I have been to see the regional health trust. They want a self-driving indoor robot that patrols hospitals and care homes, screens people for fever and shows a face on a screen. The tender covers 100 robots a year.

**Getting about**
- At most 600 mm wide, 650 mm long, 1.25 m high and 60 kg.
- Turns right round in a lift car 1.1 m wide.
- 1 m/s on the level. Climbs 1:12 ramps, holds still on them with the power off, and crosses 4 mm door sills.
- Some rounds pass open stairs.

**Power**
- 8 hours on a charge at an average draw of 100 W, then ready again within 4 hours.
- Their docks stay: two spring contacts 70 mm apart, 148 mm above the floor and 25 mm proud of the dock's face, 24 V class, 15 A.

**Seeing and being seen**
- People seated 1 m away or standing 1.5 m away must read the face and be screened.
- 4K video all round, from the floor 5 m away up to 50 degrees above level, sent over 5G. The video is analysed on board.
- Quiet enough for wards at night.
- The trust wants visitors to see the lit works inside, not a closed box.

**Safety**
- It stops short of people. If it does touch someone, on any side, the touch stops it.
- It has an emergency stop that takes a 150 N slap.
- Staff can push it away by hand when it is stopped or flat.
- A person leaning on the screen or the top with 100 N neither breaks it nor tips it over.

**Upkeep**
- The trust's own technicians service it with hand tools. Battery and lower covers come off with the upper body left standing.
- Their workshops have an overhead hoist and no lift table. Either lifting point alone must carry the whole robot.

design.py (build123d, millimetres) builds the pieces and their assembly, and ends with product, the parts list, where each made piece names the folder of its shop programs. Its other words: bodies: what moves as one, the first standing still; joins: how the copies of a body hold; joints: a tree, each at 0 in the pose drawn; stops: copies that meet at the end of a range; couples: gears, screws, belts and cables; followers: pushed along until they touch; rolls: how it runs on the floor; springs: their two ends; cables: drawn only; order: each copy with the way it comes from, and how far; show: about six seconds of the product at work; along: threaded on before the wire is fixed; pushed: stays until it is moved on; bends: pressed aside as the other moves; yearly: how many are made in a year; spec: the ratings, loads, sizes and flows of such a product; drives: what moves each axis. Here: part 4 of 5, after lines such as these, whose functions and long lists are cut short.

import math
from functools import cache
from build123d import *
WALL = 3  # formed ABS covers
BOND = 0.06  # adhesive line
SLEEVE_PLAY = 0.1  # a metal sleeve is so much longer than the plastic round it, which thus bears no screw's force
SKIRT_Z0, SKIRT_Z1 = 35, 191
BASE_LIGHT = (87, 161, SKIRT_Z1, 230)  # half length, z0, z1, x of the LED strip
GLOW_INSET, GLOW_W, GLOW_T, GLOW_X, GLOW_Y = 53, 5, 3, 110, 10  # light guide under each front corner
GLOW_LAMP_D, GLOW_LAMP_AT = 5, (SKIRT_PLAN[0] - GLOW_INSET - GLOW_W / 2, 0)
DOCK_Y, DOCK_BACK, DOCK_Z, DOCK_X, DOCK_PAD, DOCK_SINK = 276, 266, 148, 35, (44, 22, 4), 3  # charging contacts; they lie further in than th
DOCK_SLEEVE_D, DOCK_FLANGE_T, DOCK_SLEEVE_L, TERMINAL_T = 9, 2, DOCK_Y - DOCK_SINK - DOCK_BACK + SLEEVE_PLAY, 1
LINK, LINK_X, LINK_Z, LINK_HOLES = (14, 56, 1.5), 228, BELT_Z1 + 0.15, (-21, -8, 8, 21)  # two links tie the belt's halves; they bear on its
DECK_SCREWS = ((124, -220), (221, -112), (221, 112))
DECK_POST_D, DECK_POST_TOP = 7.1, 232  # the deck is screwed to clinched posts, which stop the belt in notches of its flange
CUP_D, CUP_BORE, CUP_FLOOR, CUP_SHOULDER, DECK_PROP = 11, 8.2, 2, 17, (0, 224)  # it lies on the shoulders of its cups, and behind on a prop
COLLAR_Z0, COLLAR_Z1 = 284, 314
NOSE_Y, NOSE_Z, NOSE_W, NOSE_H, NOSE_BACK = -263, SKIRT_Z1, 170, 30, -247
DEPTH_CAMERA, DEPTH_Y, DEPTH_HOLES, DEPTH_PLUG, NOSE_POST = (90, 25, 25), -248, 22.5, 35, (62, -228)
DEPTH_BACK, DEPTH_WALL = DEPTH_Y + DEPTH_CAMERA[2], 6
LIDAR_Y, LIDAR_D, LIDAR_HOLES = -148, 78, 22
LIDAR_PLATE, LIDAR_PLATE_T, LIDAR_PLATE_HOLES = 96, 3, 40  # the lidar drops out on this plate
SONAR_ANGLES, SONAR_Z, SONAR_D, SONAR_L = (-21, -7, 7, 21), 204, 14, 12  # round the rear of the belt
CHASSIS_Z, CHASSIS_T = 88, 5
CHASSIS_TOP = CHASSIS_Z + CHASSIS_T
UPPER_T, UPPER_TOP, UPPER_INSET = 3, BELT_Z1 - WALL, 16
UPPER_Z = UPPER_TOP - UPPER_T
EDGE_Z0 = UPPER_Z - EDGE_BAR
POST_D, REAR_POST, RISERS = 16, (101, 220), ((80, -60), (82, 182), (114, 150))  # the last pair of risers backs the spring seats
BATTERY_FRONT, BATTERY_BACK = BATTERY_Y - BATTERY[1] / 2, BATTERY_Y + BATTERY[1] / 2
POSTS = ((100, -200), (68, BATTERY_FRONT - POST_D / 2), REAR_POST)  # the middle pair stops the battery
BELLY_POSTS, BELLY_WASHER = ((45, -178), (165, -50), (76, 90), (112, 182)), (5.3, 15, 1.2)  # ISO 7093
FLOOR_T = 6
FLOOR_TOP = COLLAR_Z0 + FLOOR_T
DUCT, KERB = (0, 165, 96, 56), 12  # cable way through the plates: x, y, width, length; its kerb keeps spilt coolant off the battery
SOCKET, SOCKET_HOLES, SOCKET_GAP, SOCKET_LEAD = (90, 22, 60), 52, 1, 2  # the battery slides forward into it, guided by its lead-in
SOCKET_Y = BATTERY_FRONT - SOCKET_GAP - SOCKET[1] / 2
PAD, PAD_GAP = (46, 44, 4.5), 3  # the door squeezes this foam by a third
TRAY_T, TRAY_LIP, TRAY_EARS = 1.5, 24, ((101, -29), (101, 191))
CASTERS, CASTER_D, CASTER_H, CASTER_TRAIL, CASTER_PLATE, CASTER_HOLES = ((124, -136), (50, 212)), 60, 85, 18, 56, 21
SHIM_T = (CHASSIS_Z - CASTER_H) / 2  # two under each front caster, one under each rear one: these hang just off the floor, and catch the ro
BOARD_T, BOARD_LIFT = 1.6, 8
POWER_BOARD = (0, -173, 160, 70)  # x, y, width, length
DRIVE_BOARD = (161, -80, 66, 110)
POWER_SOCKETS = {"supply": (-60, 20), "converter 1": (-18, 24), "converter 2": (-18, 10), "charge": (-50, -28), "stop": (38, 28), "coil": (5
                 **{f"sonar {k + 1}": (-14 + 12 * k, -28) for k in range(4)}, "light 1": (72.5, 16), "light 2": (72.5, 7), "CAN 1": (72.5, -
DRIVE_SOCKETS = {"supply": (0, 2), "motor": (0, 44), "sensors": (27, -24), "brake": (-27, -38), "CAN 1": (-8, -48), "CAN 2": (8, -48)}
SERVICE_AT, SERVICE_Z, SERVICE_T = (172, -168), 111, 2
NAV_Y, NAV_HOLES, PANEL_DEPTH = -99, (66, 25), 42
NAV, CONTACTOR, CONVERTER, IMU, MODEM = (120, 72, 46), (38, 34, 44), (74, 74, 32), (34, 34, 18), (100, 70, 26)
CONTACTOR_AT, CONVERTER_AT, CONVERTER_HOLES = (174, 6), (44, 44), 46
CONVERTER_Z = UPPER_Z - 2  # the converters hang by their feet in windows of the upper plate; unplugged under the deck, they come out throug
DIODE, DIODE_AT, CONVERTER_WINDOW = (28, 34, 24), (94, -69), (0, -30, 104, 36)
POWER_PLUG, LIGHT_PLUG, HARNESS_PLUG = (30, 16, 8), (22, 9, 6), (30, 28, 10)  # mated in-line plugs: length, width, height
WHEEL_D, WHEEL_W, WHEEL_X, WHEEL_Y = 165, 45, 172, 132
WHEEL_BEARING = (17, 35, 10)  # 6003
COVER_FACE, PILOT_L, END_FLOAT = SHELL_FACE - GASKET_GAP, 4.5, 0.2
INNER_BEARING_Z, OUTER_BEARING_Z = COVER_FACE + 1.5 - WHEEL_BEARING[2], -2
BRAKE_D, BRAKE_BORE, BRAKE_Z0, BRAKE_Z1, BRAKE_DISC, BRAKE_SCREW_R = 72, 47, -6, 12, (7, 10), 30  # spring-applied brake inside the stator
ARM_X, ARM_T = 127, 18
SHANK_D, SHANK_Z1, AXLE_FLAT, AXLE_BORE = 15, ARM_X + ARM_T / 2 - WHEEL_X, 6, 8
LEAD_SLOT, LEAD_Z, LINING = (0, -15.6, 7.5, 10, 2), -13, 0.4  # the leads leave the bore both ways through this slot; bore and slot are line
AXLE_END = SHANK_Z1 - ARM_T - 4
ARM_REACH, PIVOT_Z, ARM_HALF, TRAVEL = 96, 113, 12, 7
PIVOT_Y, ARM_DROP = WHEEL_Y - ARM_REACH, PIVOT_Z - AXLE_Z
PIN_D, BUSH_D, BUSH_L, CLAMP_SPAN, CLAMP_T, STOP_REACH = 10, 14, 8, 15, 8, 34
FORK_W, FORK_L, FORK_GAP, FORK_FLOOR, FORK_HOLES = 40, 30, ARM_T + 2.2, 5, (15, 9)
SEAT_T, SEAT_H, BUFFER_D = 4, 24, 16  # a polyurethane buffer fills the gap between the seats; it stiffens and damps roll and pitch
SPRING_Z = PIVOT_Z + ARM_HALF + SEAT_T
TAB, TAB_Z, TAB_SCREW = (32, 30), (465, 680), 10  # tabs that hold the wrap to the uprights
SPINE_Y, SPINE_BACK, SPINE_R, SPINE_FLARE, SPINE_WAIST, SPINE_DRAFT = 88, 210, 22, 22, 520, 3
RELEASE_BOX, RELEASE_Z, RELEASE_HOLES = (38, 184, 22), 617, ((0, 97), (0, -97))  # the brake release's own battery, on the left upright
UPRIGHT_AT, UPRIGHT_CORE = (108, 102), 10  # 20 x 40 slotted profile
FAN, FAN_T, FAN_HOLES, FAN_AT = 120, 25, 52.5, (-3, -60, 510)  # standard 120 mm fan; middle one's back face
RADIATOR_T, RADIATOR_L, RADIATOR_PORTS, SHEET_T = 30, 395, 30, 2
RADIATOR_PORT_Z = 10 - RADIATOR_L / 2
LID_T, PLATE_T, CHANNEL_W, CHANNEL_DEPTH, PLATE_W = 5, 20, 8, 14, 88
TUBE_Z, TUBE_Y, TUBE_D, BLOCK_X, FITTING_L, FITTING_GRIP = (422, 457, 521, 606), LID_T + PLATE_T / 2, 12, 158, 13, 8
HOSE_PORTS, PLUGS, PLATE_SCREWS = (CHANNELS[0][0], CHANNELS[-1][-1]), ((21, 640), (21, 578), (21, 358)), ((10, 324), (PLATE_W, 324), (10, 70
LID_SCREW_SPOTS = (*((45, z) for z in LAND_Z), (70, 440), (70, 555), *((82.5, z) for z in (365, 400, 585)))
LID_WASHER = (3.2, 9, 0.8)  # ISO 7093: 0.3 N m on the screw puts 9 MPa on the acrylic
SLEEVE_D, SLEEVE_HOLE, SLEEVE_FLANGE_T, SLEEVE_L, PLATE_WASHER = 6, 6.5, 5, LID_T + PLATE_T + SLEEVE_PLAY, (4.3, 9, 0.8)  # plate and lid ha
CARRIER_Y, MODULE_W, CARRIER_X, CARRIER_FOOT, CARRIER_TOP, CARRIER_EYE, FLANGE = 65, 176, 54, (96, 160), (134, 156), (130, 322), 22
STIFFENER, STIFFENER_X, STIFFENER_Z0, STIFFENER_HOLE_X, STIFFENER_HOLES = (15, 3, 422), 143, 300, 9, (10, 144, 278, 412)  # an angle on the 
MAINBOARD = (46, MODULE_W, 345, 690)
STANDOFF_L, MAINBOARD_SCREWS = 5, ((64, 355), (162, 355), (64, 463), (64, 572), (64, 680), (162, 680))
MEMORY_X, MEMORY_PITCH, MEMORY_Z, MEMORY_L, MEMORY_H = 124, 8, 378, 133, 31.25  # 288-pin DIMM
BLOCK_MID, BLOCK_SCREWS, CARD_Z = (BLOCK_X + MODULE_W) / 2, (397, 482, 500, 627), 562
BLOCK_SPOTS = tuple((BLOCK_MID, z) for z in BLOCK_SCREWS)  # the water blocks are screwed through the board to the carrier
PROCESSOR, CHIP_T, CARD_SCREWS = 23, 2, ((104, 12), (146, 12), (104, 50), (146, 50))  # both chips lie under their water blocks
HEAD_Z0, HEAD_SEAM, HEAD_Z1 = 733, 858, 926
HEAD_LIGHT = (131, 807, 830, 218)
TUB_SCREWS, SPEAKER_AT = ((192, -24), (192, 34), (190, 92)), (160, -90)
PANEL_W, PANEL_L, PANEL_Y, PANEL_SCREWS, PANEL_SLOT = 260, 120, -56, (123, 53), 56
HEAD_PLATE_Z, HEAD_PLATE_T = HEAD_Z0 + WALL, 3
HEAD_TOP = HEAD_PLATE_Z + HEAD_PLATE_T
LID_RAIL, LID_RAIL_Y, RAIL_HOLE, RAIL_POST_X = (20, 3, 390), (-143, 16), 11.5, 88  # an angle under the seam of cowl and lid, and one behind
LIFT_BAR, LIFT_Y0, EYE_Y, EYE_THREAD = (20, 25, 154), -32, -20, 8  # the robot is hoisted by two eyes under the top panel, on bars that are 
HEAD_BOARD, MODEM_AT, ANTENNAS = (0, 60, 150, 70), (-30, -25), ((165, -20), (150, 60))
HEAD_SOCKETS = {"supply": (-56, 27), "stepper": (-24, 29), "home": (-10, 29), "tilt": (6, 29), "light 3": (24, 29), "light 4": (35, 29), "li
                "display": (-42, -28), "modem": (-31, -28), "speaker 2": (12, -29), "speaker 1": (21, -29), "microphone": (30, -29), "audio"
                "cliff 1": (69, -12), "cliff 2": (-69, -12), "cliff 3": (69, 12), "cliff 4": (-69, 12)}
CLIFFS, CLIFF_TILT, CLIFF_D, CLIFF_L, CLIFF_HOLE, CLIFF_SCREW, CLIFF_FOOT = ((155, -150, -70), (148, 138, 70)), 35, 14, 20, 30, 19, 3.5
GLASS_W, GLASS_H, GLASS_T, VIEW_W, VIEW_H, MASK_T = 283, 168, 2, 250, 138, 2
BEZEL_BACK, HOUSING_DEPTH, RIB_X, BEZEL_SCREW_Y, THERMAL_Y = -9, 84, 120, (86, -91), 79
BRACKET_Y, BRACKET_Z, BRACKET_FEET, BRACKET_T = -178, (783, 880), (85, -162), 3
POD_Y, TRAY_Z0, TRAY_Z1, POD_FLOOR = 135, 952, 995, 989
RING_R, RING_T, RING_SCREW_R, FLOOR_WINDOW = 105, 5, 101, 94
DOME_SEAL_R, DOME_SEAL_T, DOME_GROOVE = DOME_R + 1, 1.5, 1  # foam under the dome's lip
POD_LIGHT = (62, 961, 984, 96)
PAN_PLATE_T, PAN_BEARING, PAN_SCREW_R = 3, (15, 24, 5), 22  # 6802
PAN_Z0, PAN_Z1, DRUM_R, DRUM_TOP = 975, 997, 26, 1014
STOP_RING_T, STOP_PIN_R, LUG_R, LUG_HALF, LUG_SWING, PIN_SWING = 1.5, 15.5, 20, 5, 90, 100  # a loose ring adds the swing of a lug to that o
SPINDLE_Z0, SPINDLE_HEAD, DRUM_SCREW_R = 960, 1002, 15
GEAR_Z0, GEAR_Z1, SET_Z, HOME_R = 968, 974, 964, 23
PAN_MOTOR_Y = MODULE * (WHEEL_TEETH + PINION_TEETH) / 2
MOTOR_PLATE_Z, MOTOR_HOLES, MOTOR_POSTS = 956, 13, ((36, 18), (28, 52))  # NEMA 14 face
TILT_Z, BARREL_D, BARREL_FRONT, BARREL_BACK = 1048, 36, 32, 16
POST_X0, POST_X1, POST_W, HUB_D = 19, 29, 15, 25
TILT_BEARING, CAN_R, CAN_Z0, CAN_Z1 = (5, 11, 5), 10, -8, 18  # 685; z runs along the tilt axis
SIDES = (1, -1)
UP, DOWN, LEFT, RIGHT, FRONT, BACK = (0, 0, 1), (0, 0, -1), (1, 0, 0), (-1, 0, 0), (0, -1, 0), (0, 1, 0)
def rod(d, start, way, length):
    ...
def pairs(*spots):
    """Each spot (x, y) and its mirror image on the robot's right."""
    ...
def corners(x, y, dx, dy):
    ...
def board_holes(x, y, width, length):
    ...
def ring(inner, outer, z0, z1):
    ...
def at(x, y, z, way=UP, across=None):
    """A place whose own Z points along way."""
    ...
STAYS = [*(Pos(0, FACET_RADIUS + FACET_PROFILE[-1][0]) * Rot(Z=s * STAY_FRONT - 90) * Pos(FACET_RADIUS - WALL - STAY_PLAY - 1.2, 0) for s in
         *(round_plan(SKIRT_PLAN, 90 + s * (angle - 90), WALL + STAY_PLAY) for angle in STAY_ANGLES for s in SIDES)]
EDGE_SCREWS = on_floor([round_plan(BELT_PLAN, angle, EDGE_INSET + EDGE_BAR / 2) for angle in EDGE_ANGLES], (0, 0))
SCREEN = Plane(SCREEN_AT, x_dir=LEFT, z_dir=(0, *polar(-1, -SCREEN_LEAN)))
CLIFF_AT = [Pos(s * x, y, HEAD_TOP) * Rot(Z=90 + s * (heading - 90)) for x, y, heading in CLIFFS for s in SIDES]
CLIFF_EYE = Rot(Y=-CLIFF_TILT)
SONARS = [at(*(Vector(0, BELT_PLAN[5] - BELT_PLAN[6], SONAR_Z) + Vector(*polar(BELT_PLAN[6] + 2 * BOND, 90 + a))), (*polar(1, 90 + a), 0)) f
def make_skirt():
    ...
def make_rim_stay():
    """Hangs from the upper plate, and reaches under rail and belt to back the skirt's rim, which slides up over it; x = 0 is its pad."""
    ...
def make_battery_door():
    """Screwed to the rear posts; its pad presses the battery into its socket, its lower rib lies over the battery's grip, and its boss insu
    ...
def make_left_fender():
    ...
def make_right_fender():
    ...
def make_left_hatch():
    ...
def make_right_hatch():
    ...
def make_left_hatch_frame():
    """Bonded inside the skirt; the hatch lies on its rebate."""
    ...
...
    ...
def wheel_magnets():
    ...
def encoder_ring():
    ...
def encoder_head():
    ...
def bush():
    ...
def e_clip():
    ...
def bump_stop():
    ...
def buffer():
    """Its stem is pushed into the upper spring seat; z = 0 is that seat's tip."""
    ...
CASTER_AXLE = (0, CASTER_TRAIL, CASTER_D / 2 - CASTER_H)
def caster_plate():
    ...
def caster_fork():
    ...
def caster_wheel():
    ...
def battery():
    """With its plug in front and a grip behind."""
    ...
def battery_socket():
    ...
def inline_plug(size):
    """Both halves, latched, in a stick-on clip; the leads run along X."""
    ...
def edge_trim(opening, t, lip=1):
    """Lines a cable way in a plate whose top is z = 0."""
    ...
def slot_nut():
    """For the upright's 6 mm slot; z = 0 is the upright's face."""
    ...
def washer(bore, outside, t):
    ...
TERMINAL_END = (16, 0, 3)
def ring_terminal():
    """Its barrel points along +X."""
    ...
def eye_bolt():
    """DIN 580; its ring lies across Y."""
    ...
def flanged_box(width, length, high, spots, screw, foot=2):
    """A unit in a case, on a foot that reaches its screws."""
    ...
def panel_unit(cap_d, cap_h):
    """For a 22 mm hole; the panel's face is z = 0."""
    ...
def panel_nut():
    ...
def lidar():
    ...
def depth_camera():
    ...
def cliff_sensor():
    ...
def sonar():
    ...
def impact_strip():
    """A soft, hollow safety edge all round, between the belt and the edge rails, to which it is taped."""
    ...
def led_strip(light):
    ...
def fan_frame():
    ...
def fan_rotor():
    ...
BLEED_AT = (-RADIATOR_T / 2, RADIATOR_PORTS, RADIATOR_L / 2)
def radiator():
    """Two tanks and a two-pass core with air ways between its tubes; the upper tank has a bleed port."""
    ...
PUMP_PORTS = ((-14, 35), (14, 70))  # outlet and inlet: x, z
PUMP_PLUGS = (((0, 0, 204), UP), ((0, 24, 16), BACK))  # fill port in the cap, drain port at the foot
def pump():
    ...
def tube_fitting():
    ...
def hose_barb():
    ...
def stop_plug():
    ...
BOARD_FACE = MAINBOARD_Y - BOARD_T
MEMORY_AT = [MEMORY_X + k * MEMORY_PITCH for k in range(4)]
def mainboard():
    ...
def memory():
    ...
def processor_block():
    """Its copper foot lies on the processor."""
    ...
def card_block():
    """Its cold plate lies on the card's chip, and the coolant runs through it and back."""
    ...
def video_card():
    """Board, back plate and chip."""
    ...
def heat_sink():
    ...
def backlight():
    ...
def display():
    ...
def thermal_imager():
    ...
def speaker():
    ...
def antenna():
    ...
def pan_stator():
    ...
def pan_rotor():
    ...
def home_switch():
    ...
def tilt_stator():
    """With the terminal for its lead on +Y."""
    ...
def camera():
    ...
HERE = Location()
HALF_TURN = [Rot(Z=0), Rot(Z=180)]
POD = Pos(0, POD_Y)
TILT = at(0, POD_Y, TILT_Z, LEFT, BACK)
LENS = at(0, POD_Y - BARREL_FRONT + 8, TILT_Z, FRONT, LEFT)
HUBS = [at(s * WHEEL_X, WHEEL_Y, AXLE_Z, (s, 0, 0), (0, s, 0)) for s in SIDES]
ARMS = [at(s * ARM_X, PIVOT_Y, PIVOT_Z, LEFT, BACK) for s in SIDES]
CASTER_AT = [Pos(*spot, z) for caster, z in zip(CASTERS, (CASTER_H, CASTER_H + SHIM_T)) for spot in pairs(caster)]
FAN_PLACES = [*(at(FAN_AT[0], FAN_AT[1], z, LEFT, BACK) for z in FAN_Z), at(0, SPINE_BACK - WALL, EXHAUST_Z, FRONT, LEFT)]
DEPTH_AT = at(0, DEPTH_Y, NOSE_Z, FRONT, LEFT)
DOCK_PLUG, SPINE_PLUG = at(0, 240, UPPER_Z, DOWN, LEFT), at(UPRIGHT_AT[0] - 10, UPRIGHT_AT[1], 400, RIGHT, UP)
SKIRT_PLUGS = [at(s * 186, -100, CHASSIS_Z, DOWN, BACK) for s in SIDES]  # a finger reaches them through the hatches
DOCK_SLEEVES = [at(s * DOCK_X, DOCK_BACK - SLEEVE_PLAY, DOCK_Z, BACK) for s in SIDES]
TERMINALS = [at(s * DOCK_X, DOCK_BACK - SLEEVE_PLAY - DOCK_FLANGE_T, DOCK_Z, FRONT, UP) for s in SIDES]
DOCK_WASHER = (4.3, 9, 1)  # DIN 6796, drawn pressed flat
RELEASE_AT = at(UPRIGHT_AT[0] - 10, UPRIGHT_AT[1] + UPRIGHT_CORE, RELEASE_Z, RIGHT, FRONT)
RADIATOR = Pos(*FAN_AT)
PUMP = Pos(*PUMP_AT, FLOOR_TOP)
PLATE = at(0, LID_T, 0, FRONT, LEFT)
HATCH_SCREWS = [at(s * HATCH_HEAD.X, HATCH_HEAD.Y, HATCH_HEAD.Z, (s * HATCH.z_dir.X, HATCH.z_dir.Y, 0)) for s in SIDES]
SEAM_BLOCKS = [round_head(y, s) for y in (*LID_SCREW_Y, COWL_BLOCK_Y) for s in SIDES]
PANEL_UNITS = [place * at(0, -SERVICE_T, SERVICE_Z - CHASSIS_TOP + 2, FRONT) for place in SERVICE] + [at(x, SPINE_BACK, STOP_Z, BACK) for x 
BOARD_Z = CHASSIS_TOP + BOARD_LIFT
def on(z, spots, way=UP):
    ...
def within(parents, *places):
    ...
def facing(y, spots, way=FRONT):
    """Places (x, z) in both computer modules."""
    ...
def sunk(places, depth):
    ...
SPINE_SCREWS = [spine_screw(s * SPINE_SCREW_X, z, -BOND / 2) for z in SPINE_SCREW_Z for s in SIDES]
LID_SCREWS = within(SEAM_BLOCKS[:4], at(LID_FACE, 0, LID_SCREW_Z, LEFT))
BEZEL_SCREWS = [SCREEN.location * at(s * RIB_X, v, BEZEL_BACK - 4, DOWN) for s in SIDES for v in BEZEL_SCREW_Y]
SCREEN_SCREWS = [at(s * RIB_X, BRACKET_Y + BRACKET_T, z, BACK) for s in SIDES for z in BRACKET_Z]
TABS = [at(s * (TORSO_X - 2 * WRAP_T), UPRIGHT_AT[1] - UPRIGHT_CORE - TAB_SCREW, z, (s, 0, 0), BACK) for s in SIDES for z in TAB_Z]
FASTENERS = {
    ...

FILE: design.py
    "Post foot screw": ("ISO4762", 6, 16, on(CHASSIS_Z, pairs(*POSTS), DOWN)),
    "Post top screw": ("ISO7380", 6, 16, on(UPPER_TOP, pairs(*POSTS))),
    "Riser foot screw": ("ISO4762", 6, 16, on(UPPER_Z, [*pairs(*RISERS), DECK_PROP], DOWN)),
    "Riser top screw": ("ISO4762", 6, 20, on(FLOOR_TOP, pairs(*RISERS))),
    "Upper plate nut": ("CLINCH", 4, 0, on(UPPER_TOP, CONVERTER_SCREWS + LIDAR_PLATE_SCREWS)),
    "Deck post": ("STANDOFF", 4, DECK_POST_TOP - UPPER_Z, on(UPPER_Z, pairs(*DECK_SCREWS))),
    "Deck screw": ("ISO7380", 4, 10, on(DECK_POST_TOP + CUP_FLOOR, pairs(*DECK_SCREWS))),
    "Edge rail screw": ("ISO10642", 3, 12, on(UPPER_TOP, pairs(*EDGE_SCREWS))),
    "Link insert": ("INSERT", 3, WALL, on(LINK_Z, LINK_SCREWS)),
    "Link screw": ("ISO7380", 3, 4, on(LINK_Z + LINK[2], LINK_SCREWS)),
    "Converter screw": ("ISO7380", 4, 8, on(CONVERTER_Z, CONVERTER_SCREWS, DOWN)),
    "Lidar plate screw": ("ISO7380", 4, 10, on(UPPER_Z - LIDAR_PLATE_T, LIDAR_PLATE_SCREWS, DOWN)),
    "Lidar screw": ("ISO7380", 3, 8, on(UPPER_Z - LIDAR_PLATE_T, LIDAR_SCREWS, DOWN)),
    "Depth camera screw": ("ISO7380", 3, 10, [at(s * DEPTH_HOLES, DEPTH_BACK + DEPTH_WALL, NOSE_Z, BACK) for s in SIDES]),
    "Nose insert": ("INSERT", 3, 6, on(EDGE_Z0, pairs(NOSE_POST))),
    "Nose screw": ("ISO10642", 3, 20, on(UPPER_TOP, pairs(NOSE_POST))),
    "Hatch insert": ("INSERT", 3, 4, sunk(HATCH_SCREWS, 3)),
    "Hatch screw": ("ISO7380", 3, 8, HATCH_SCREWS),
    "Upright foot screw": ("ISO4762", 6, 20, on(COLLAR_Z0, UPRIGHT_SCREWS, DOWN)),
    "Upright top screw": ("ISO4762", 6, 40, on(HEAD_TOP + LIFT_BAR[1], UPRIGHT_SCREWS)),
    "Floor screw": ("ISO7380", 4, 10, on(FLOOR_TOP + 4, CLIP_SCREWS + PUMP_SCREWS + pairs(SPINE_FEET[0]))),
    "Flange screw": ("ISO7380", 4, 8, on(FLOOR_TOP + SHEET_T, CARRIER_FEET + RADIATOR_FEET)),
    "Carrier nut": ("CLINCH", 4, 0, on(HEAD_PLATE_Z - SHEET_T, CARRIER_HEADS, DOWN)),
    "Carrier top screw": ("ISO7380", 4, 8, on(HEAD_TOP, [*CARRIER_HEADS, RADIATOR_HEAD])),
    "Mainboard standoff": ("STANDOFF", 3, STANDOFF_L, facing(CARRIER_Y + SHEET_T, MAINBOARD_SCREWS + BLOCK_SPOTS)),
    "Stiffener screw": ("ISO7380", 3, 6, facing(CARRIER_Y, STIFFENER_SCREWS)),
    "Mainboard screw": ("ISO7380", 3, 6, facing(BOARD_FACE, MAINBOARD_SCREWS)),
    "Block screw": ("ISO4762", 3, 10, facing(BOARD_FACE - 4, BLOCK_SPOTS)),
    "Card screw": ("ISO7380", 3, 12, within(MODULE_AT, *on(CARD_Z - 6, CARD_SCREWS, DOWN))),
    "Coolant lid screw": ("ISO7380", 3, 12, facing(-LID_WASHER[2], LID_SCREW_SPOTS)),
    "Plate spacer": ("sleeve", 4, CARRIER_Y - LID_T - PLATE_T - SLEEVE_FLANGE_T, facing(CARRIER_Y, PLATE_SCREWS)),
    "Plate spacer screw": ("ISO7380", 4, 8, facing(CARRIER_Y + SHEET_T, PLATE_SCREWS, BACK)),
    "Plate screw": ("ISO7380", 4, 40, facing(-SLEEVE_PLAY - PLATE_WASHER[2], PLATE_SCREWS)),
    "Fan screw": ("ISO7380", 3, 30, within(FAN_PLACES[:3], *on(FAN_T, corners(0, 0, FAN_HOLES, FAN_HOLES)))),
    "Exhaust screw": ("ISO7380", 4, 35, [at(x, SPINE_BACK, z, BACK) for x, z in EXHAUST_SCREWS]),
    "Exhaust nut": ("ISO4032", 4, 0, [at(x, SPINE_BACK - WALL - FAN_T, z, FRONT) for x, z in EXHAUST_SCREWS]),
    "Radiator screw": ("ISO7380", 3, 8, [at(RADIATOR_X - SHEET_T, *spot, RIGHT) for spot in RADIATOR_SCREWS]),
    "Spine insert": ("INSERT", 4, 6, sunk(SPINE_SCREWS, WALL + BOND / 2) + on(HEAD_PLATE_Z, pairs(SPINE_FEET[1]))),
    "Spine screw": ("ISO7380", 4, 10, SPINE_SCREWS),
    "Spine block screw": ("ISO7380", 4, 10, on(HEAD_TOP, pairs(SPINE_FEET[1]))),
    "Tub nut": ("CLINCH", 4, 0, on(HEAD_TOP, pairs(*TUB_SCREWS))),
    "Tub screw": ("ISO7380", 4, 10, on(HEAD_Z0, pairs(*TUB_SCREWS), DOWN)),
    "Head spacer": ("spacer", 3, BOARD_LIFT, on(HEAD_TOP, board_holes(*HEAD_BOARD))),
    "Head board screw": ("ISO7380", 3, 6, on(HEAD_TOP + BOARD_LIFT + BOARD_T, board_holes(*HEAD_BOARD))),
    "Head plate screw": ("ISO7380", 3, 6, on(HEAD_TOP + 2, MODEM_SCREWS) + on(HEAD_TOP + BRACKET_T, BRACKET_SCREWS) + on(HEAD_TOP + CLIFF_FOOT, CLIFF_SCREWS)),
    "Rail foot screw": ("ISO7380", 4, 12, on(HEAD_PLATE_Z, RAIL_POSTS, DOWN)),
    "Rail top screw": ("ISO10642", 4, 12, on(RAIL_TOP, RAIL_POSTS)),
    "Pod post foot screw": ("ISO7380", 5, 12, on(HEAD_PLATE_Z, POD_POSTS, DOWN)),
    "Neck screw": ("ISO7380", 5, 16, on(HEAD_Z1 + 3, POD_POSTS)),
    "Lid insert": ("INSERT", 3, 4, sunk(LID_SCREWS, WALL + 0.6)),
    "Lid screw": ("ISO7380", 3, 8, LID_SCREWS),
    "Panel insert": ("INSERT", 3, 4, on(HEAD_Z1 - WALL, corners(0, PANEL_Y, *PANEL_SCREWS))),
    "Panel screw": ("ISO10642", 3, 8, on(HEAD_Z1, corners(0, PANEL_Y, *PANEL_SCREWS))),
    "Bezel insert": ("INSERT", 3, 4, sunk(BEZEL_SCREWS, 4)),
    "Bezel screw": ("ISO7380", 3, 8, BEZEL_SCREWS),
    "Screen insert": ("INSERT", 4, 6, sunk(SCREEN_SCREWS, BRACKET_T)),
    "Screen screw": ("ISO7380", 4, 10, SCREEN_SCREWS),
    "Neck insert": ("INSERT", 3, 4, within([POD], *on(TRAY_Z0, PILLARS))),
    "Pod screw": ("ISO4762", 3, 45, within([POD], *on(POD_FLOOR + 2, PILLARS))),
    "Ring insert": ("INSERT", 2, 3, within([POD], *on(TRAY_Z1, RING_SCREWS))),
    "Ring screw": ("ISO4762", 2, 6, within([POD], *on(TRAY_Z1 + RING_T - 2, RING_SCREWS))),
    "Pan housing screw": ("ISO7380", 3, 10, within([POD], *on(PAN_PLATE_Z, PAN_SCREWS, DOWN))),
    "Motor spacer": ("spacer", 3, PAN_PLATE_Z - MOTOR_PLATE_Z - SHEET_T, within([POD], *on(PAN_PLATE_Z, pairs(*MOTOR_POSTS), DOWN))),
    "Motor plate screw": ("ISO7380", 3, 8, within([POD], *on(MOTOR_PLATE_Z, pairs(*MOTOR_POSTS), DOWN))),
    "Motor screw": ("ISO7380", 3, 5, within([POD], *on(MOTOR_PLATE_Z + SHEET_T, MOTOR_SCREWS))),
    "Home switch screw": ("ISO7380", 3, 6, within([POD], *on(PAN_PLATE_Z - 3, [HOME_SCREW], DOWN))),
    "Gear set screw": ("ISO4026", 3, 6, [at(SPINDLE_FLAT + 6, POD_Y, SET_Z, LEFT)]),
    "Pinion set screw": ("ISO4026", 3, 4, [at(6, POD_Y + PAN_MOTOR_Y, SET_Z, LEFT)]),
    "Drum insert": ("INSERT", 2, 3, within([POD], *on(SPINDLE_HEAD + 1, DRUM_SCREWS, DOWN))),
    "Drum screw": ("ISO4762", 2, 6, within([POD], *on(SPINDLE_HEAD - 1, DRUM_SCREWS, DOWN))),
}
TUBE_FITTINGS = within(MODULE_AT, *(at(x, TUBE_Y, z, way) for x, way in ((PLATE_W, LEFT), (BLOCK_X, RIGHT)) for z in TUBE_Z))
BARBS = (facing(LID_T + PLATE_T, HOSE_PORTS, BACK) + [RADIATOR * at(-RADIATOR_T, s * RADIATOR_PORTS, RADIATOR_PORT_Z, RIGHT) for s in SIDES] + [PUMP * at(x, -24, z, FRONT) for x, z in PUMP_PORTS])
PLUG_PLACES = facing(0, PLUGS) + [RADIATOR * at(*BLEED_AT), *(PUMP * at(*spot, way) for spot, way in PUMP_PLUGS)]


def copies(piece, places):
    return [place * piece for place in places]


def fitted(name):
    kind, d, length, places = FASTENERS[name]
    return copies(fastener(kind, d, length), places)


if __name__ == "__main__":
    assembly = Compound(children=[
        Pos(0, 0, CHASSIS_Z) * make_chassis(),  # Chassis-1
        HERE * make_skirt(),  # Skirt-1
        HERE * make_left_fender(),  # Left fender-1
        HERE * make_right_fender(),  # Right fender-1
        HERE * make_left_hatch(),  # Left hatch-1
        HERE * make_right_hatch(),  # Right hatch-1
        HERE * make_left_hatch_frame(),  # Left hatch frame-1
        HERE * make_right_hatch_frame(),  # Right hatch frame-1
        *copies(make_base_diffuser(), HALF_TURN),  # Base diffuser
        *copies(led_strip(BASE_LIGHT), HALF_TURN),  # Base LED strip
        *copies(make_glow_guide(), [Pos(0, 0, SKIRT_Z0 - GLOW_T), Pos(0, 0, SKIRT_Z0) * Rot(Y=180)]),  # Glow guide
        *copies(rod(GLOW_LAMP_D - 0.1, (0, 0, 0), UP, 9), on(SKIRT_Z0, pairs(GLOW_LAMP_AT))),  # Glow lamp
        HERE * make_battery_door(),  # Battery door-1
        *copies(make_dock_sleeve(), DOCK_SLEEVES),  # Dock sleeve
        *copies(ring_terminal(), TERMINALS),  # Ring terminal
        *copies(washer(*DOCK_WASHER), sunk(TERMINALS, -TERMINAL_T)),  # Dock washer
        *copies(make_dock_contact(), [at(s * DOCK_X, DOCK_Y - DOCK_SINK, DOCK_Z, BACK, LEFT) for s in SIDES]),  # Dock contact
        DOCK_PLUG * inline_plug(POWER_PLUG),  # Dock plug-1
        *copies(inline_plug(LIGHT_PLUG), SKIRT_PLUGS),  # Skirt plug
        *copies(make_rim_stay(), STAYS),  # Rim stay
        *copies(washer(*BELLY_WASHER), on(SKIRT_Z0, pairs(*BELLY_POSTS), DOWN)),  # Belly washer
        HERE * make_front_belt(),  # Front belt-1
        HERE * make_rear_belt(),  # Rear belt-1
        *copies(make_belt_link(), on(LINK_Z, pairs((LINK_X, 0)))),  # Belt link
        *copies(make_edge_rail(), [Pos(0, 0, EDGE_Z0), Pos(0, 0, UPPER_Z) * Rot(Y=180)]),  # Edge rail
        HERE * make_left_deck(),  # Left deck-1
        HERE * make_right_deck(),  # Right deck-1
        *copies(make_deck_cup(), on(DECK_POST_TOP, pairs(*DECK_SCREWS[:2]))),  # Deck cup
        HERE * make_left_slope_cup(),  # Left slope cup-1
        HERE * make_right_slope_cup(),  # Right slope cup-1
        Pos(*DECK_PROP, UPPER_TOP) * make_deck_prop(),  # Deck prop-1
        *copies(sonar(), SONARS),  # Sonar
        HERE * impact_strip(),  # Impact strip-1
        HERE * make_nose_bezel(),  # Nose bezel-1
        at(0, NOSE_Y + 3, NOSE_Z, FRONT, LEFT) * make_nose_window(),  # Nose window-1
        HERE * make_camera_bracket(),  # Camera bracket-1
        DEPTH_AT * depth_camera(),  # Depth camera-1
        Pos(0, LIDAR_Y, UPPER_Z) * lidar(),  # Lidar-1
        Pos(0, 0, UPPER_Z - LIDAR_PLATE_T) * make_lidar_plate(),  # Lidar plate-1

        Pos(0, LIDAR_Y, UPPER_TOP) * make_lidar_ring(),  # Lidar ring-1
        Pos(0, 0, UPPER_Z) * make_upper_plate(),  # Upper plate-1
        Pos(0, 0, UPPER_TOP) * edge_trim(DUCT, UPPER_T),  # Base duct trim-1
        Pos(0, 0, UPPER_TOP) * edge_trim(CONVERTER_WINDOW, UPPER_T),  # Base window trim-1
        *copies(make_post(), on(CHASSIS_TOP, pairs(*POSTS[:2]))),  # Post
        *copies(make_rear_post(), on(CHASSIS_TOP, pairs(REAR_POST))),  # Rear post
        *copies(make_riser(), on(UPPER_TOP, pairs(*RISERS))),  # Riser
        Pos(0, 0, CHASSIS_TOP) * make_battery_tray(),  # Battery tray-1
        Pos(0, 0, CHASSIS_TOP + TRAY_T) * battery(),  # Battery-1
        at(0, BATTERY_BACK + PAD_GAP, DOCK_Z, FRONT, LEFT) * make_battery_pad(),  # Battery pad-1
        Pos(0, 0, CHASSIS_TOP) * battery_socket(),  # Battery socket-1
        Pos(*POWER_BOARD[:2], BOARD_Z) * make_power_board(),  # Power board-1
        *copies(make_drive_board(), [Pos(*spot, BOARD_Z) for spot in pairs(DRIVE_BOARD[:2])]),  # Drive board
        Pos(0, NAV_Y, CHASSIS_TOP) * flanged_box(*NAV, corners(0, 0, *NAV_HOLES), 4),  # Navigation computer-1
        Pos(*DIODE_AT, CHASSIS_TOP) * flanged_box(*DIODE, [(0, 23), (0, -23)], 4),  # Charge diode-1
        Pos(*CONTACTOR_AT, CHASSIS_TOP) * flanged_box(*CONTACTOR, [(0, 23), (0, -23)], 4),  # Contactor-1
        Pos(*pairs(CONTACTOR_AT)[1], CHASSIS_TOP) * flanged_box(*IMU, [(0, 23), (0, -23)], 4),  # Inertial sensor-1
        *copies(flanged_box(*CONVERTER, [(0, s * CONVERTER_HOLES) for s in SIDES], 4), [Pos(*spot, CONVERTER_Z) for spot in pairs(CONVERTER_AT)]),  # Converter
        *copies(make_service_bracket(), SERVICE),  # Service bracket
        *copies(panel_unit(22, 11), PANEL_UNITS[:2]),  # Fuse holder
        PANEL_UNITS[3] * panel_unit(22, 12),  # Main switch-1
        *copies(panel_unit(40, 26), [PANEL_UNITS[2], PANEL_UNITS[5]]),  # Stop button
        PANEL_UNITS[4] * panel_unit(22, 10),  # Release button-1
        RELEASE_AT * flanged_box(*RELEASE_BOX, RELEASE_HOLES, 3),  # Release battery-1
        *copies(panel_nut(), sunk(PANEL_UNITS[:2], SERVICE_T) + sunk(PANEL_UNITS[2:], WALL)),  # Panel nut
        *copies(make_caster_shim(), on(CHASSIS_Z - SHIM_T, pairs(*CASTERS)) + CASTER_AT[:2]),  # Caster shim
        *copies(caster_plate(), CASTER_AT),  # Caster plate
        *copies(caster_fork(), CASTER_AT),  # Caster fork
        *copies(caster_wheel(), within(CASTER_AT, at(*CASTER_AXLE, LEFT))),  # Caster wheel
        *copies(make_pivot_fork(), [Pos(s * ARM_X, PIVOT_Y, CHASSIS_TOP) for s in SIDES]),  # Pivot fork
        *copies(make_pivot_pin(), [at(s * (ARM_X + FORK_W / 2), PIVOT_Y, PIVOT_Z, (s, 0, 0)) for s in SIDES]),  # Pivot pin
        *copies(e_clip(), [at(s * (ARM_X - FORK_W / 2 - 0.22), PIVOT_Y, PIVOT_Z, (-s, 0, 0), DOWN) for s in SIDES]),  # Pin clip
        *copies(bump_stop(), on(CHASSIS_TOP, pairs(*((ARM_X, PIVOT_Y + s * STOP_REACH) for s in SIDES)), DOWN)),  # Bump stop
        *copies(make_swing_arm(), ARMS),  # Swing arm
        *copies(bush(), within(ARMS, *(at(0, 0, s * ARM_T / 2, (0, 0, s)) for s in SIDES))),  # Bush
        *copies(make_axle_clamp(), within(ARMS, at(ARM_REACH, -ARM_DROP - AXLE_FLAT, 0, FRONT, LEFT))),  # Axle clamp
        *copies(make_spring_seat(), on(PIVOT_Z + ARM_HALF, pairs((ARM_X, WHEEL_Y))) + on(UPPER_Z, pairs((ARM_X, WHEEL_Y)), DOWN)),  # Spring seat
        *copies(make_spring(), on(SPRING_Z, pairs((ARM_X, WHEEL_Y)))),  # Spring
        *copies(buffer(), on(UPPER_Z - SEAT_H, pairs((ARM_X, WHEEL_Y)))),  # Buffer
        *copies(make_axle(), HUBS),  # Axle
        *copies(axle_liner(), HUBS),  # Axle liner
        *copies(lead_grommet(), within(HUBS, *HALF_TURN)),  # Lead grommet
        *copies(wheel_stator(), HUBS),  # Wheel stator
        *copies(brake_body(), HUBS),  # Brake body
        *copies(brake_disc(), HUBS),  # Brake disc
        *copies(encoder_head(), HUBS),  # Encoder head
        *copies(encoder_ring(), HUBS),  # Encoder ring
        *copies(wheel_magnets(), HUBS),  # Wheel magnets
        *copies(bearing_ring(WHEEL_BEARING, False), within(HUBS, Pos(0, 0, OUTER_BEARING_Z), Pos(0, 0, INNER_BEARING_Z))),  # Wheel bearing inner
        *copies(bearing_ring(WHEEL_BEARING, True), within(HUBS, Pos(0, 0, OUTER_BEARING_Z), Pos(0, 0, INNER_BEARING_Z))),  # Wheel bearing outer
        *copies(make_wheel_shell(), HUBS),  # Wheel shell
        *copies(make_wheel_gasket(), within(HUBS, Pos(0, 0, COVER_FACE))),  # Wheel gasket
        *copies(make_wheel_cover(), HUBS),  # Wheel cover
        *copies(tyre(), HUBS),  # Tyre
        Pos(0, 0, COLLAR_Z0) * make_floor_plate(),  # Floor plate-1
        Pos(0, 0, FLOOR_TOP) * edge_trim(DUCT, FLOOR_T, KERB),  # Floor duct trim-1
        HERE * make_collar(),  # Collar-1
        *copies(make_wrap_clip(), CLIP_AT),  # Wrap clip
        HERE * make_wrap(),  # Wrap-1
        *copies(make_wrap_tab(), TABS),  # Wrap tab
        *copies(slot_nut(), within(TABS, Pos(TAB_SCREW, 0)) + within([RELEASE_AT], *(Pos(*spot) for spot in RELEASE_HOLES))),  # Slot nut
        HERE * make_spine_cover(),  # Spine cover-1
        SPINE_PLUG * inline_plug(HARNESS_PLUG),  # Spine plug-1
        HERE * make_lower_spine_block(),  # Lower spine block-1
        HERE * make_upper_spine_block(),  # Upper spine block-1
        *copies(make_upright(), [Pos(*spot, FLOOR_TOP) for spot in pairs(UPRIGHT_AT)]),  # Upright
        *copies(make_carrier(), MODULE_AT),  # Carrier
        *copies(make_stiffener(), within(MODULE_AT, Pos(STIFFENER_X, CARRIER_Y + SHEET_T, STIFFENER_Z0))),  # Stiffener
        *copies(make_coolant_plate(), within(MODULE_AT, PLATE)),  # Coolant plate
        *copies(make_coolant_lid(), within(MODULE_AT, PLATE)),  # Coolant lid
        *copies(washer(*LID_WASHER), facing(0, LID_SCREW_SPOTS)),  # Coolant lid washer
        *copies(make_plate_sleeve(), facing(LID_T + PLATE_T, PLATE_SCREWS)),  # Plate sleeve
        *copies(washer(*PLATE_WASHER), facing(-SLEEVE_PLAY, PLATE_SCREWS)),  # Plate washer
        *copies(make_plate_cover(), within(MODULE_AT, PLATE * Pos(0, 0, LID_T))),  # Plate cover
        *copies(backlight(), MODULE_AT),  # Backlight
        *copies(stop_plug(), PLUG_PLACES),  # Stop plug
        *copies(tube_fitting(), TUBE_FITTINGS),  # Tube fitting
        *copies(make_coolant_tube(), within(MODULE_AT, *(at((PLATE_W + BLOCK_X - TUBE_L) / 2, TUBE_Y, z, LEFT) for z in TUBE_Z))),  # Coolant tube
        *copies(hose_barb(), BARBS),  # Hose barb
        *copies(mainboard(), MODULE_AT),  # Mainboard
        *copies(memory(), within(MODULE_AT, *(Pos(x, BOARD_FACE, MEMORY_Z) for x in MEMORY_AT[:2]))),  # Memory bank A
        *copies(memory(), within(MODULE_AT, *(Pos(x, BOARD_FACE, MEMORY_Z) for x in MEMORY_AT[2:]))),  # Memory bank B
        *copies(processor_block(), MODULE_AT),  # Processor block
        *copies(card_block(), MODULE_AT),  # Card block
        *copies(video_card(), MODULE_AT),  # Video card
        *copies(heat_sink(), MODULE_AT),  # Heat sink
        HERE * make_radiator_stand(),  # Radiator stand-1
        RADIATOR * radiator(),  # Radiator-1
        *copies(fan_frame(), FAN_PLACES),  # Fan frame
        *copies(fan_rotor(), FAN_PLACES),  # Fan rotor
        PUMP * pump(),  # Pump-1
        Pos(0, 0, HEAD_PLATE_Z) * make_head_plate(),  # Head plate-1
        Pos(0, 0, HEAD_TOP) * edge_trim(HEAD_DUCT, HEAD_PLATE_T),  # Head duct trim-1
        Pos(0, 0, HEAD_TOP) * edge_trim(HEAD_WINDOW, HEAD_PLATE_T),  # Head window trim-1
        *copies(make_lifting_bar(), [at(s * UPRIGHT_AT[0], LIFT_Y0, HEAD_TOP + LIFT_BAR[1] / 2, BACK, RIGHT) for s in SIDES]),  # Lifting bar
        *copies(eye_bolt(), [Pos(s * UPRIGHT_AT[0], EYE_Y, HEAD_TOP + LIFT_BAR[1]) for s in SIDES]),  # Eye bolt
        *copies(make_rail_post(), on(HEAD_TOP, RAIL_POSTS)),  # Rail post
        *copies(make_lid_rail(), [at(LID_RAIL[2] / 2, y, RAIL_TOP, RIGHT, BACK) for y in LID_RAIL_Y]),  # Lid rail
        HERE * make_head_tub(),  # Head tub-1
        HERE * make_head_cowl(),  # Head cowl-1
        HERE * make_head_lid(),  # Head lid-1
        *copies(make_seam_block(), SEAM_BLOCKS),  # Seam block
        *copies(make_head_diffuser(), HALF_TURN),  # Head diffuser
        *copies(led_strip(HEAD_LIGHT), HALF_TURN),  # Head LED strip
        Pos(0, PANEL_Y, HEAD_Z1 - WALL) * make_panel_frame(),  # Panel frame-1
        Pos(0, PANEL_Y, HEAD_Z1 - WALL) * make_top_panel(),  # Top panel-1
        Pos(0, PANEL_Y + 2 - PANEL_L / 2, HEAD_Z1 - WALL - 3) * rod(10, (0, 0, 0), DOWN, 5),  # Microphone-1
        Pos(*HEAD_BOARD[:2], HEAD_TOP + BOARD_LIFT) * make_head_board(),  # Head board-1
        Pos(*MODEM_AT, HEAD_TOP) * flanged_box(*MODEM, pairs((56, 0)), 3),  # Modem-1
        *copies(antenna(), [Pos(*spot, HEAD_TOP) for spot in pairs(*ANTENNAS)]),  # Antenna
        *copies(speaker(), on(HEAD_TOP, pairs(SPEAKER_AT))),  # Speaker
        *copies(make_cliff_mount(), CLIFF_AT),  # Cliff mount
        *copies(cliff_sensor(), within(CLIFF_AT, CLIFF_EYE)),  # Cliff sensor
        HERE * make_screen_bracket(),  # Screen bracket-1
        HERE * make_screen_housing(),  # Screen housing-1
        SCREEN.location * make_screen_bezel(),  # Screen bezel-1
        SCREEN.location * Pos(0, 0, -MASK_T) * make_screen_mask(),  # Screen mask-1
        SCREEN.location * make_screen_glass(),  # Screen glass-1
        *copies(make_display_pad(), [SCREEN.location * Pos(s * RIB_X, 0, BEZEL_BACK) for s in SIDES]),  # Display pad
        SCREEN.location * display(),  # Display-1
        SCREEN.location * thermal_imager(),  # Thermal imager-1
        *copies(make_pod_post(), on(HEAD_TOP, POD_POSTS)),  # Pod post
        POD * make_pod_neck(),  # Pod neck-1
        POD * make_pod_tray(),  # Pod tray-1
        *copies(make_pod_diffuser(), within([POD], *HALF_TURN)),  # Pod diffuser
        *copies(led_strip(POD_LIGHT), within([POD], *HALF_TURN)),  # Pod LED strip
        Pos(0, POD_Y, PAN_PLATE_Z) * make_pan_plate(),  # Pan plate-1
        Pos(0, POD_Y, POD_FLOOR) * make_pod_floor(),  # Pod floor-1
        Pos(0, POD_Y, TRAY_Z1 - DOME_GROOVE) * make_dome_seal(),  # Dome seal-1
        POD * make_dome(),  # Dome-1
        Pos(0, POD_Y, TRAY_Z1) * make_dome_ring(),  # Dome ring-1
        POD * make_pan_housing(),  # Pan housing-1
        Pos(STOP_PIN_R, POD_Y, PAN_Z1 + STOP_RING_T - 8) * rod(2, (0, 0, 0), UP, 8),  # Stop pin-1
        Pos(0, POD_Y, PAN_Z1) * make_stop_ring(),  # Stop ring-1
        *copies(bearing_ring(PAN_BEARING, False), [Pos(0, POD_Y, z) for z in (PAN_Z1 - 5, PAN_Z0)]),  # Pan bearing inner
        *copies(bearing_ring(PAN_BEARING, True), [Pos(0, POD_Y, z) for z in (PAN_Z1 - 5, PAN_Z0)]),  # Pan bearing outer
        POD * make_pan_spindle(),  # Pan spindle-1
        POD * make_pan_gear(),  # Pan gear-1
        Pos(0, POD_Y + PAN_MOTOR_Y) * make_pan_pinion(),  # Pan pinion-1
        Pos(0, POD_Y, MOTOR_PLATE_Z) * make_motor_plate(),  # Motor plate-1
        Pos(0, POD_Y + PAN_MOTOR_Y, MOTOR_PLATE_Z) * pan_stator(),  # Pan stator-1
        Pos(0, POD_Y + PAN_MOTOR_Y, MOTOR_PLATE_Z) * pan_rotor(),  # Pan rotor-1
        POD * home_switch(),  # Home switch-1
        POD * make_pan_drum(),  # Pan drum-1
        at(POST_X1, POD_Y, TILT_Z, LEFT) * make_post_cap(),  # Post cap-1
        TILT * make_trunnion(),  # Trunnion-1
        TILT * tilt_stator(),  # Tilt stator-1
        TILT * ring(7.5, 8.98, -1, 8),  # Tilt magnets-1
        *copies(bearing_ring(TILT_BEARING, False), [TILT * Pos(0, 0, z) for z in (CAN_Z0 + 1, 11)]),  # Tilt bearing inner
        *copies(bearing_ring(TILT_BEARING, True), [TILT * Pos(0, 0, z) for z in (CAN_Z0 + 1, 11)]),  # Tilt bearing outer
        TILT * make_tilt_can(),  # Tilt can-1
        TILT * make_tilt_can_lid(),  # Tilt can lid-1
        TILT * ring(5.5, 8.8, CAN_Z1, CAN_Z1 + 0.6),  # Tilt encoder ring-1
        POD * tilt_reader(),  # Tilt encoder head-1
        Pos(0, POD_Y, TILT_Z) * make_barrel(),  # Barrel-1
        LENS * make_lens_ring(),  # Lens ring-1
        LENS * camera(),  # Camera-1
        *fitted("Cover screw"),  # Cover screw
        *fitted("Clamp screw"),  # Clamp screw
        *fitted("Lower seat screw"),  # Lower seat screw
        *fitted("Upper seat screw"),  # Upper seat screw
        *fitted("Seat nut"),  # Seat nut
        *fitted("Fork screw"),  # Fork screw
        *fitted("Caster screw"),  # Caster screw
        *fitted("Shim screw"),  # Shim screw
        *fitted("Brake screw"),  # Brake screw
        *fitted("Dock stud"),  # Dock stud
        *fitted("Dock nut"),  # Dock nut
        *fitted("Stay insert"),  # Stay insert
        *fitted("Stay screw"),  # Stay screw
        *fitted("Tray screw"),  # Tray screw
        *fitted("Door screw"),  # Door screw
        *fitted("Tab screw"),  # Tab screw
        *fitted("Release box screw"),  # Release box screw
        *fitted("Stand nut"),  # Stand nut
        *fitted("Chassis screw"),  # Chassis screw
        *fitted("Board spacer"),  # Board spacer
        *fitted("Board screw"),  # Board screw
        *fitted("Belly spacer"),  # Belly spacer
        *fitted("Belly screw"),  # Belly screw
        *fitted("Post foot screw"),  # Post foot screw
        *fitted("Post top screw"),  # Post top screw
        *fitted("Riser foot screw"),  # Riser foot screw
        *fitted("Riser top screw"),  # Riser top screw
        *fitted("Upper plate nut"),  # Upper plate nut
        *fitted("Deck post"),  # Deck post
        *fitted("Deck screw"),  # Deck screw
        *fitted("Edge rail screw"),  # Edge rail screw
        *fitted("Link insert"),  # Link insert
        *fitted("Link screw"),  # Link screw
        *fitted("Converter screw"),  # Converter screw
        *fitted("Lidar screw"),  # Lidar screw
        *fitted("Lidar plate screw"),  # Lidar plate screw
        *fitted("Depth camera screw"),  # Depth camera screw
        *fitted("Nose insert"),  # Nose insert
        *fitted("Nose screw"),  # Nose screw
        *fitted("Hatch insert"),  # Hatch insert
        *fitted("Hatch screw"),  # Hatch screw
        *fitted("Upright foot screw"),  # Upright foot screw
        *fitted("Upright top screw"),  # Upright top screw
        *fitted("Floor screw"),  # Floor screw
        *fitted("Flange screw"),  # Flange screw
        *fitted("Carrier nut"),  # Carrier nut
        *fitted("Carrier top screw"),  # Carrier top screw
        *fitted("Mainboard standoff"),  # Mainboard standoff
        *fitted("Stiffener screw"),  # Stiffener screw
        *fitted("Mainboard screw"),  # Mainboard screw
        *fitted("Block screw"),  # Block screw
        *fitted("Card screw"),  # Card screw
        *fitted("Coolant lid screw"),  # Coolant lid screw
        *fitted("Exhaust screw"),  # Exhaust screw
        *fitted("Exhaust nut"),  # Exhaust nut
        *fitted("Plate spacer"),  # Plate spacer
        *fitted("Plate spacer screw"),  # Plate spacer screw
        *fitted("Plate screw"),  # Plate screw
        *fitted("Fan screw"),  # Fan screw
        *fitted("Radiator screw"),  # Radiator screw
        *fitted("Spine insert"),  # Spine insert
        *fitted("Spine screw"),  # Spine screw
        *fitted("Spine block screw"),  # Spine block screw
        *fitted("Tub nut"),  # Tub nut
        *fitted("Tub screw"),  # Tub screw
        *fitted("Head spacer"),  # Head spacer
        *fitted("Head board screw"),  # Head board screw
        *fitted("Head plate screw"),  # Head plate screw
        *fitted("Rail foot screw"),  # Rail foot screw
        *fitted("Rail top screw"),  # Rail top screw
        *fitted("Pod post foot screw"),  # Pod post foot screw
        *fitted("Neck screw"),  # Neck screw
        *fitted("Lid insert"),  # Lid insert
        *fitted("Lid screw"),  # Lid screw
        *fitted("Panel insert"),  # Panel insert
        *fitted("Panel screw"),  # Panel screw
        *fitted("Bezel insert"),  # Bezel insert
        *fitted("Bezel screw"),  # Bezel screw
        *fitted("Screen insert"),  # Screen insert
        *fitted("Screen screw"),  # Screen screw
        *fitted("Neck insert"),  # Neck insert
        *fitted("Pod screw"),  # Pod screw
        *fitted("Ring insert"),  # Ring insert
        *fitted("Ring screw"),  # Ring screw
        *fitted("Pan housing screw"),  # Pan housing screw
        *fitted("Motor spacer"),  # Motor spacer
        *fitted("Motor plate screw"),  # Motor plate screw
        *fitted("Motor screw"),  # Motor screw
        *fitted("Home switch screw"),  # Home switch screw
        *fitted("Gear set screw"),  # Gear set screw
        *fitted("Pinion set screw"),  # Pinion set screw
        *fitted("Drum insert"),  # Drum insert
        *fitted("Drum screw"),  # Drum screw
    ])


# ---------------------------------------------------------------- cables and hoses

RED, JACKET, DATA, HOSE = "red rubber", "black rubber", "grey rubber", "black rubber"


def lead(d, finish, *way, bodies=("frame",)):
    """A cable along corners, each rounded to 3.4 diameters. An end is a pair of corners; bodies carry the last points, the first of them all others."""
    spots = [Vector(p) for item in way for p in (item if isinstance(item, list) else [item])]
    ways = [(b - a).normalized() for a, b in zip(spots, spots[1:])]
    through = [(spots[0], ways[0])]
    for corner, a, b in zip(spots[1:], ways, ways[1:]):
        reach = 3.4 * d * math.tan(math.radians(a.get_angle(b)) / 2)
        through += [(p, w) for p, w in ((corner - a * reach, a), (corner + b * reach, b)) if (p - through[-1][0]).length > 0.2 * d and (p - spots[-1]).length > 0.2 * d]
    through.append((spots[-1], ways[-1]))
    owners = [bodies[0]] * (len(through) - len(bodies)) + list(bodies)
    return {"d": d, "finish": finish, "through": [[body, [round(v, 2) for v in p], [round(v, 4) for v in w]] for body, (p, w) in zip(owners, through)]}


def leaves(place, straight):
    return [place.position, (place * Pos(0, 0, straight)).position]


def enters(place, straight):
    return leaves(place, straight)[::-1]


def socket(board, sockets, z, name, aside=0):
    return Pos(board[0] + sockets[name][0] + aside, board[1] + sockets[name][1], z + BOARD_LIFT + BOARD_T)


def power(name, aside=0):
    return socket(POWER_BOARD, POWER_SOCKETS, CHASSIS_TOP, name, aside)


def drive(side, name, aside=0):
    return socket((side * DRIVE_BOARD[0], DRIVE_BOARD[1]), DRIVE_SOCKETS, CHASSIS_TOP, name, aside)


def head(name, aside=0):
    return socket(HEAD_BOARD, HEAD_SOCKETS, HEAD_TOP, name, aside)


def cell(x):
    """A terminal on top of the battery's socket."""
    return Pos(x, SOCKET_Y, CHASSIS_TOP + SOCKET[2])


def diode(x, y):
    return Pos(DIODE_AT[0] + x, DIODE_AT[1] + y, CHASSIS_TOP + DIODE[2])


def panel(k, across, up=0):
    """Behind a fuse, the stop button, the main switch or the release button."""
    return PANEL_UNITS[k] * at(across, up, -PANEL_DEPTH, DOWN)


def contactor(x, y):
    return Pos(CONTACTOR_AT[0] + x, CONTACTOR_AT[1] + y, CHASSIS_TOP + CONTACTOR[2])


def navigator(x, y):
    return Pos(x, NAV_Y + y, CHASSIS_TOP + NAV[2])


def converter(side, end, x):
    return at(side * CONVERTER_AT[0] + x, CONVERTER_AT[1] + end * CONVERTER[1] / 2, CONVERTER_Z + CONVERTER[2] / 2, (0, end, 0))


def computer(k, x, way):
    """On the upper or the lower edge of a mainboard."""
    return MODULE_AT[k] * at(x, BOARD_FACE, MAINBOARD[2 + (way == UP)], way)


def modem(x, y, way):
    return at(MODEM_AT[0] + x, MODEM_AT[1] + y, HEAD_TOP + 16, way)


def fan(k, z):
    return at(FAN_AT[0] + FAN_T / 2, FAN_AT[1] + FAN / 2 - 0.2, FAN_Z[k] + z, BACK)


def lamp(light, side, y, centre=0):
    return at(side * (light[3] - 1.6), centre + y, (light[1] + light[2]) / 2, (-side, 0, 0))


def plug(place, size, end, across=0):
    return place * at(end * size[0] / 2, across, size[2] / 2, (end, 0, 0))


def terminal(side):
    return TERMINALS[side < 0] * at(*TERMINAL_END, LEFT)

def sonar_lead(k, straight, *way):
    """Its far end is on the frame, and its near end moves with the belt."""
    return lead(2.5, DATA, *way, enters(SONARS[k] * at(0, 0, -SONAR_L, DOWN), straight), bodies=("frame", "belt"))


def cliff(k):
    return CLIFF_AT[k] * CLIFF_EYE * Pos(0, 0, CLIFF_L + 4)


def hub_leads(side, arm):
    """Three phase cores, the sensor cable and the brake's pair: side by side in the axle's bore, then out through its slot."""
    hub = lambda *spot: (HUBS[side < 0] * Pos(*spot)).position
    phases = [(2, RED, drive(side, "motor", 3.5 * u), u, 1.5, [(u, BRAKE_D / 2 + 0.5)]) for u in (-2.1, 0, 2.1)]
    sensors = (2.5, DATA, drive(side, "sensors"), -1.2, -1.9, [(-1.2, -19)])
    brake = (2, JACKET, drive(side, "brake"), 1.4, -1.9, [(1.4, -13), (BRAKE_TERMINAL[0] - 3.5, BRAKE_TERMINAL[1] + 2)])
    return [lead(d, finish, leaves(start, 58 + side * u), (side * (116 + v), -4, 161 + side * u), (side * (106 + v), 84, 172 + side * u), (side * (102 + v), WHEEL_Y + side * u, 149 + side * u),
                 hub(u, v, AXLE_END - 12 + v), hub(u, v, LEAD_Z), *(hub(*spot, LEAD_Z) for spot in ends), bodies=("frame", *[arm] * (3 + 2 * len(ends))))
            for d, finish, start, u, v, ends in (*phases, sensors, brake)]


def barb(k):
    return BARBS[k] * Pos(0, 0, 14)


CABLES = [
    lead(10, HOSE, leaves(barb(6), 15), enters(barb(4), 99)),  # pump to radiator
    lead(10, HOSE, leaves(barb(5), 28), enters(barb(1), 24)),  # radiator to front module
    lead(10, HOSE, leaves(barb(0), 42), (5, -108, 303), enters(barb(3), 22)),  # front to side module
    lead(10, HOSE, leaves(barb(2), 36), (-28, -38, 301), (-55, -16, 320), enters(barb(7), 54)),  # side module to pump
    *hub_leads(1, "left arm"),
    *hub_leads(-1, "right arm"),
    lead(5.5, RED, leaves(cell(38), 26), (100, -105, 165), enters(panel(0, -5), 22)),  # battery to the drives' fuse
    lead(5.5, RED, leaves(panel(0, 5, 4), 17), (135, -109, 159), (163, -60, 190), enters(contactor(-10, -8), 54)),  # that fuse to the contactor
    lead(3, RED, leaves(cell(-38), 16), (-92, -105, 150), enters(panel(1, -5), 30)),  # battery to the electronics' fuse
    lead(3, RED, leaves(panel(1, 5), 30), (-89, -182, 147), enters(power("supply", 2.5), 33)),  # that fuse to the power board
    lead(3, JACKET, leaves(panel(3, 0), 16), (60, 152, 600), (-20, 140, 520), (93, 109, 470), enters(plug(SPINE_PLUG, HARNESS_PLUG, 1, 7), 20)),  # main switch, with slack for the cover
    lead(3, JACKET, leaves(plug(SPINE_PLUG, HARNESS_PLUG, -1, 7), 25), (40, 158, 330), (40, 158, 200), (5, 110, 200), enters(cell(5), 47)),  # on to the battery
    lead(3, JACKET, leaves(cell(-15), 18), enters(power("supply", -2.5), 66)),  # battery to power board
    lead(3.5, RED, leaves(contactor(10, -8), 22), enters(drive(1, "supply", 2.5), 48)),  # contactor to left drive
    lead(3.5, RED, leaves(contactor(10, 8), 68), (140, -30, 204), (125, -85, 204), (-125, -85, 204), enters(drive(-1, "supply", 2.5), 98)),  # contactor to right drive
    lead(3.5, JACKET, leaves(cell(26), 23), enters(drive(1, "supply", -2.5), 103)),  # battery to left drive
    lead(3.5, JACKET, leaves(cell(-26), 12), enters(drive(-1, "supply", -2.5), 104)),  # battery to right drive
    lead(4, JACKET, leaves(power("converter 1"), 64), (36, -136, 182), (33, -124, 214), (31, -44, 217), (30, -27, 233), enters(converter(1, -1, -18), 21)),  # 24 V to the left converter
    lead(4, JACKET, leaves(power("converter 2"), 117), (-39, -126, 212), (-31, -41, 217), (-30, -35, 241), enters(converter(-1, -1, 18), 13)),  # 24 V to the right converter
    lead(4, RED, leaves(terminal(1), 27), (-5, 240, 191), (-80, 237, 191), enters(plug(DOCK_PLUG, POWER_PLUG, -1, 4), 65)),  # plus contact, with a loop for the door
    lead(4, RED, leaves(plug(DOCK_PLUG, POWER_PLUG, 1, 4), 45), (60, 190, 210), (90, 0, 200), enters(diode(-7, 8), 77)),  # dock plug to charge diode
    lead(4, RED, leaves(diode(7, 8), 62), enters(contactor(0, -12), 42)),  # charge diode to the drives' fuse, at the contactor's inlet
    lead(4, JACKET, leaves(terminal(-1), 20), (-72, 246, 184), enters(plug(DOCK_PLUG, POWER_PLUG, -1, -4), 57)),  # minus contact, with a loop for the door
    lead(4, JACKET, leaves(plug(DOCK_PLUG, POWER_PLUG, 1, -4), 52), (52, 190, 203), (-5, 60, 198), enters(cell(-5), 45)),  # dock plug to battery
    lead(4, JACKET, leaves(panel(2, 0), 16), (0, 150, 590), (-40, 130, 510), (93, 102, 480), enters(plug(SPINE_PLUG, HARNESS_PLUG, 1), 25)),  # stop button's two contacts and the release button's pair, with slack for the cover
    lead(4, JACKET, leaves(plug(SPINE_PLUG, HARNESS_PLUG, -1), 30), (39, 146, 335), (37, 146, 214), (65, 102, 212), (52, -141, 205), enters(power("stop"), 80)),  # on to the power board
    lead(3, JACKET, leaves(panel(4, 0), 16), enters(panel(2, 0, 7), 16)),  # release button to stop button
    lead(3, JACKET, leaves(panel(5, 0), 16), (135, -90, 850), (120, 90, 850), (26, 148, 800), (26, 148, 705), (70, 86, 665), (70, 86, 352), enters(plug(SPINE_PLUG, HARNESS_PLUG, -1, -11), 33)),  # front stop button's two contacts, in series with the rear one's
    lead(2, JACKET, leaves(RELEASE_AT * at(-8, -RELEASE_BOX[1] / 2, RELEASE_BOX[2] / 2, FRONT), 30), (85, 128, 470), (85, 128, 372), enters(plug(SPINE_PLUG, HARNESS_PLUG, -1, 12), 13)),  # release battery
    lead(2.5, JACKET, leaves(FAN_PLACES[3] * at(40, 0.2 - FAN / 2, FAN_T / 2, FRONT), 40), (-40, 150, 460), (93, 95, 460), enters(plug(SPINE_PLUG, HARNESS_PLUG, 1, -7), 20)),  # exhaust fan, with slack for the cover
    lead(2.5, JACKET, leaves(plug(SPINE_PLUG, HARNESS_PLUG, -1, -7), 62), (62, 50, 322), enters(computer(1, 110, DOWN), 20)),  # on to the side computer
    lead(3, JACKET, leaves(power("coil"), 60), (128, -118, 165), (132, -20, 170), enters(contactor(-10, 8), 32)),  # contactor's coil, and the precharge wire to its outlet
    lead(3, JACKET, leaves(power("charge"), 50), (60, -150, 160), enters(diode(0, -10), 40)),  # the dock's voltage, and the charge diode's ground
    lead(2, DATA, leaves(at(95, -234, EDGE_Z0 + 0.5, DOWN), 14), (90, -215, 158), enters(power("bumper"), 33)),  # safety edge
    sonar_lead(0, 14, leaves(power("sonar 4"), 45), (64, -155, 186), (110, 197, 209), (116, 222, 204)),  # sonar 1
    sonar_lead(1, 30, leaves(power("sonar 3"), 49), (57, -162, 198), (11, 207, 204)),  # sonar 2
    sonar_lead(2, 30, leaves(power("sonar 2"), 70), (-56, -161, 211), (-62, 215, 211)),  # sonar 3
    sonar_lead(3, 14, leaves(power("sonar 1"), 74), (-84, -168, 193), (-65, 225, 207)),  # sonar 4
    lead(2.5, JACKET, leaves(lamp(BASE_LIGHT, 1, -70), 14), (212, -20, 140), (210, -20, 85), enters(plug(SKIRT_PLUGS[0], LIGHT_PLUG, 1), 25)),  # base light 1, with slack to reach its hatch
    lead(2.5, JACKET, leaves(plug(SKIRT_PLUGS[0], LIGHT_PLUG, -1), 12), (206, -135, 85), (206, -135, 165), enters(power("light 1"), 55)),  # on to the power board
    lead(2, JACKET, leaves(Pos(GLOW_LAMP_AT[0], GLOW_LAMP_AT[1], SKIRT_Z0 + 9), 8), (208, 0, 88), (208, 0, 130), enters(lamp(BASE_LIGHT, 1, 0), 20)),  # glow lamp 1
    lead(2.5, JACKET, leaves(lamp(BASE_LIGHT, -1, -70), 14), (-212, -20, 140), (-210, -20, 85), enters(plug(SKIRT_PLUGS[1], LIGHT_PLUG, 1), 25)),  # base light 2, with slack to reach its hatch
    lead(2.5, JACKET, leaves(plug(SKIRT_PLUGS[1], LIGHT_PLUG, -1), 12), (-206, -135, 85), (-206, -135, 165), enters(power("light 2"), 55)),  # on to the power board
    lead(2, JACKET, leaves(Pos(-GLOW_LAMP_AT[0], GLOW_LAMP_AT[1], SKIRT_Z0 + 9), 8), (-208, 0, 88), (-208, 0, 130), enters(lamp(BASE_LIGHT, -1, 0), 20)),  # glow lamp 2
    lead(3, DATA, leaves(cell(15), 25), enters(power("CAN 1"), 66)),  # CAN, battery to power board
    lead(3.5, DATA, leaves(power("CAN 2"), 35), enters(drive(1, "CAN 1"), 38)),  # CAN, stop line and release wire, power board to left drive
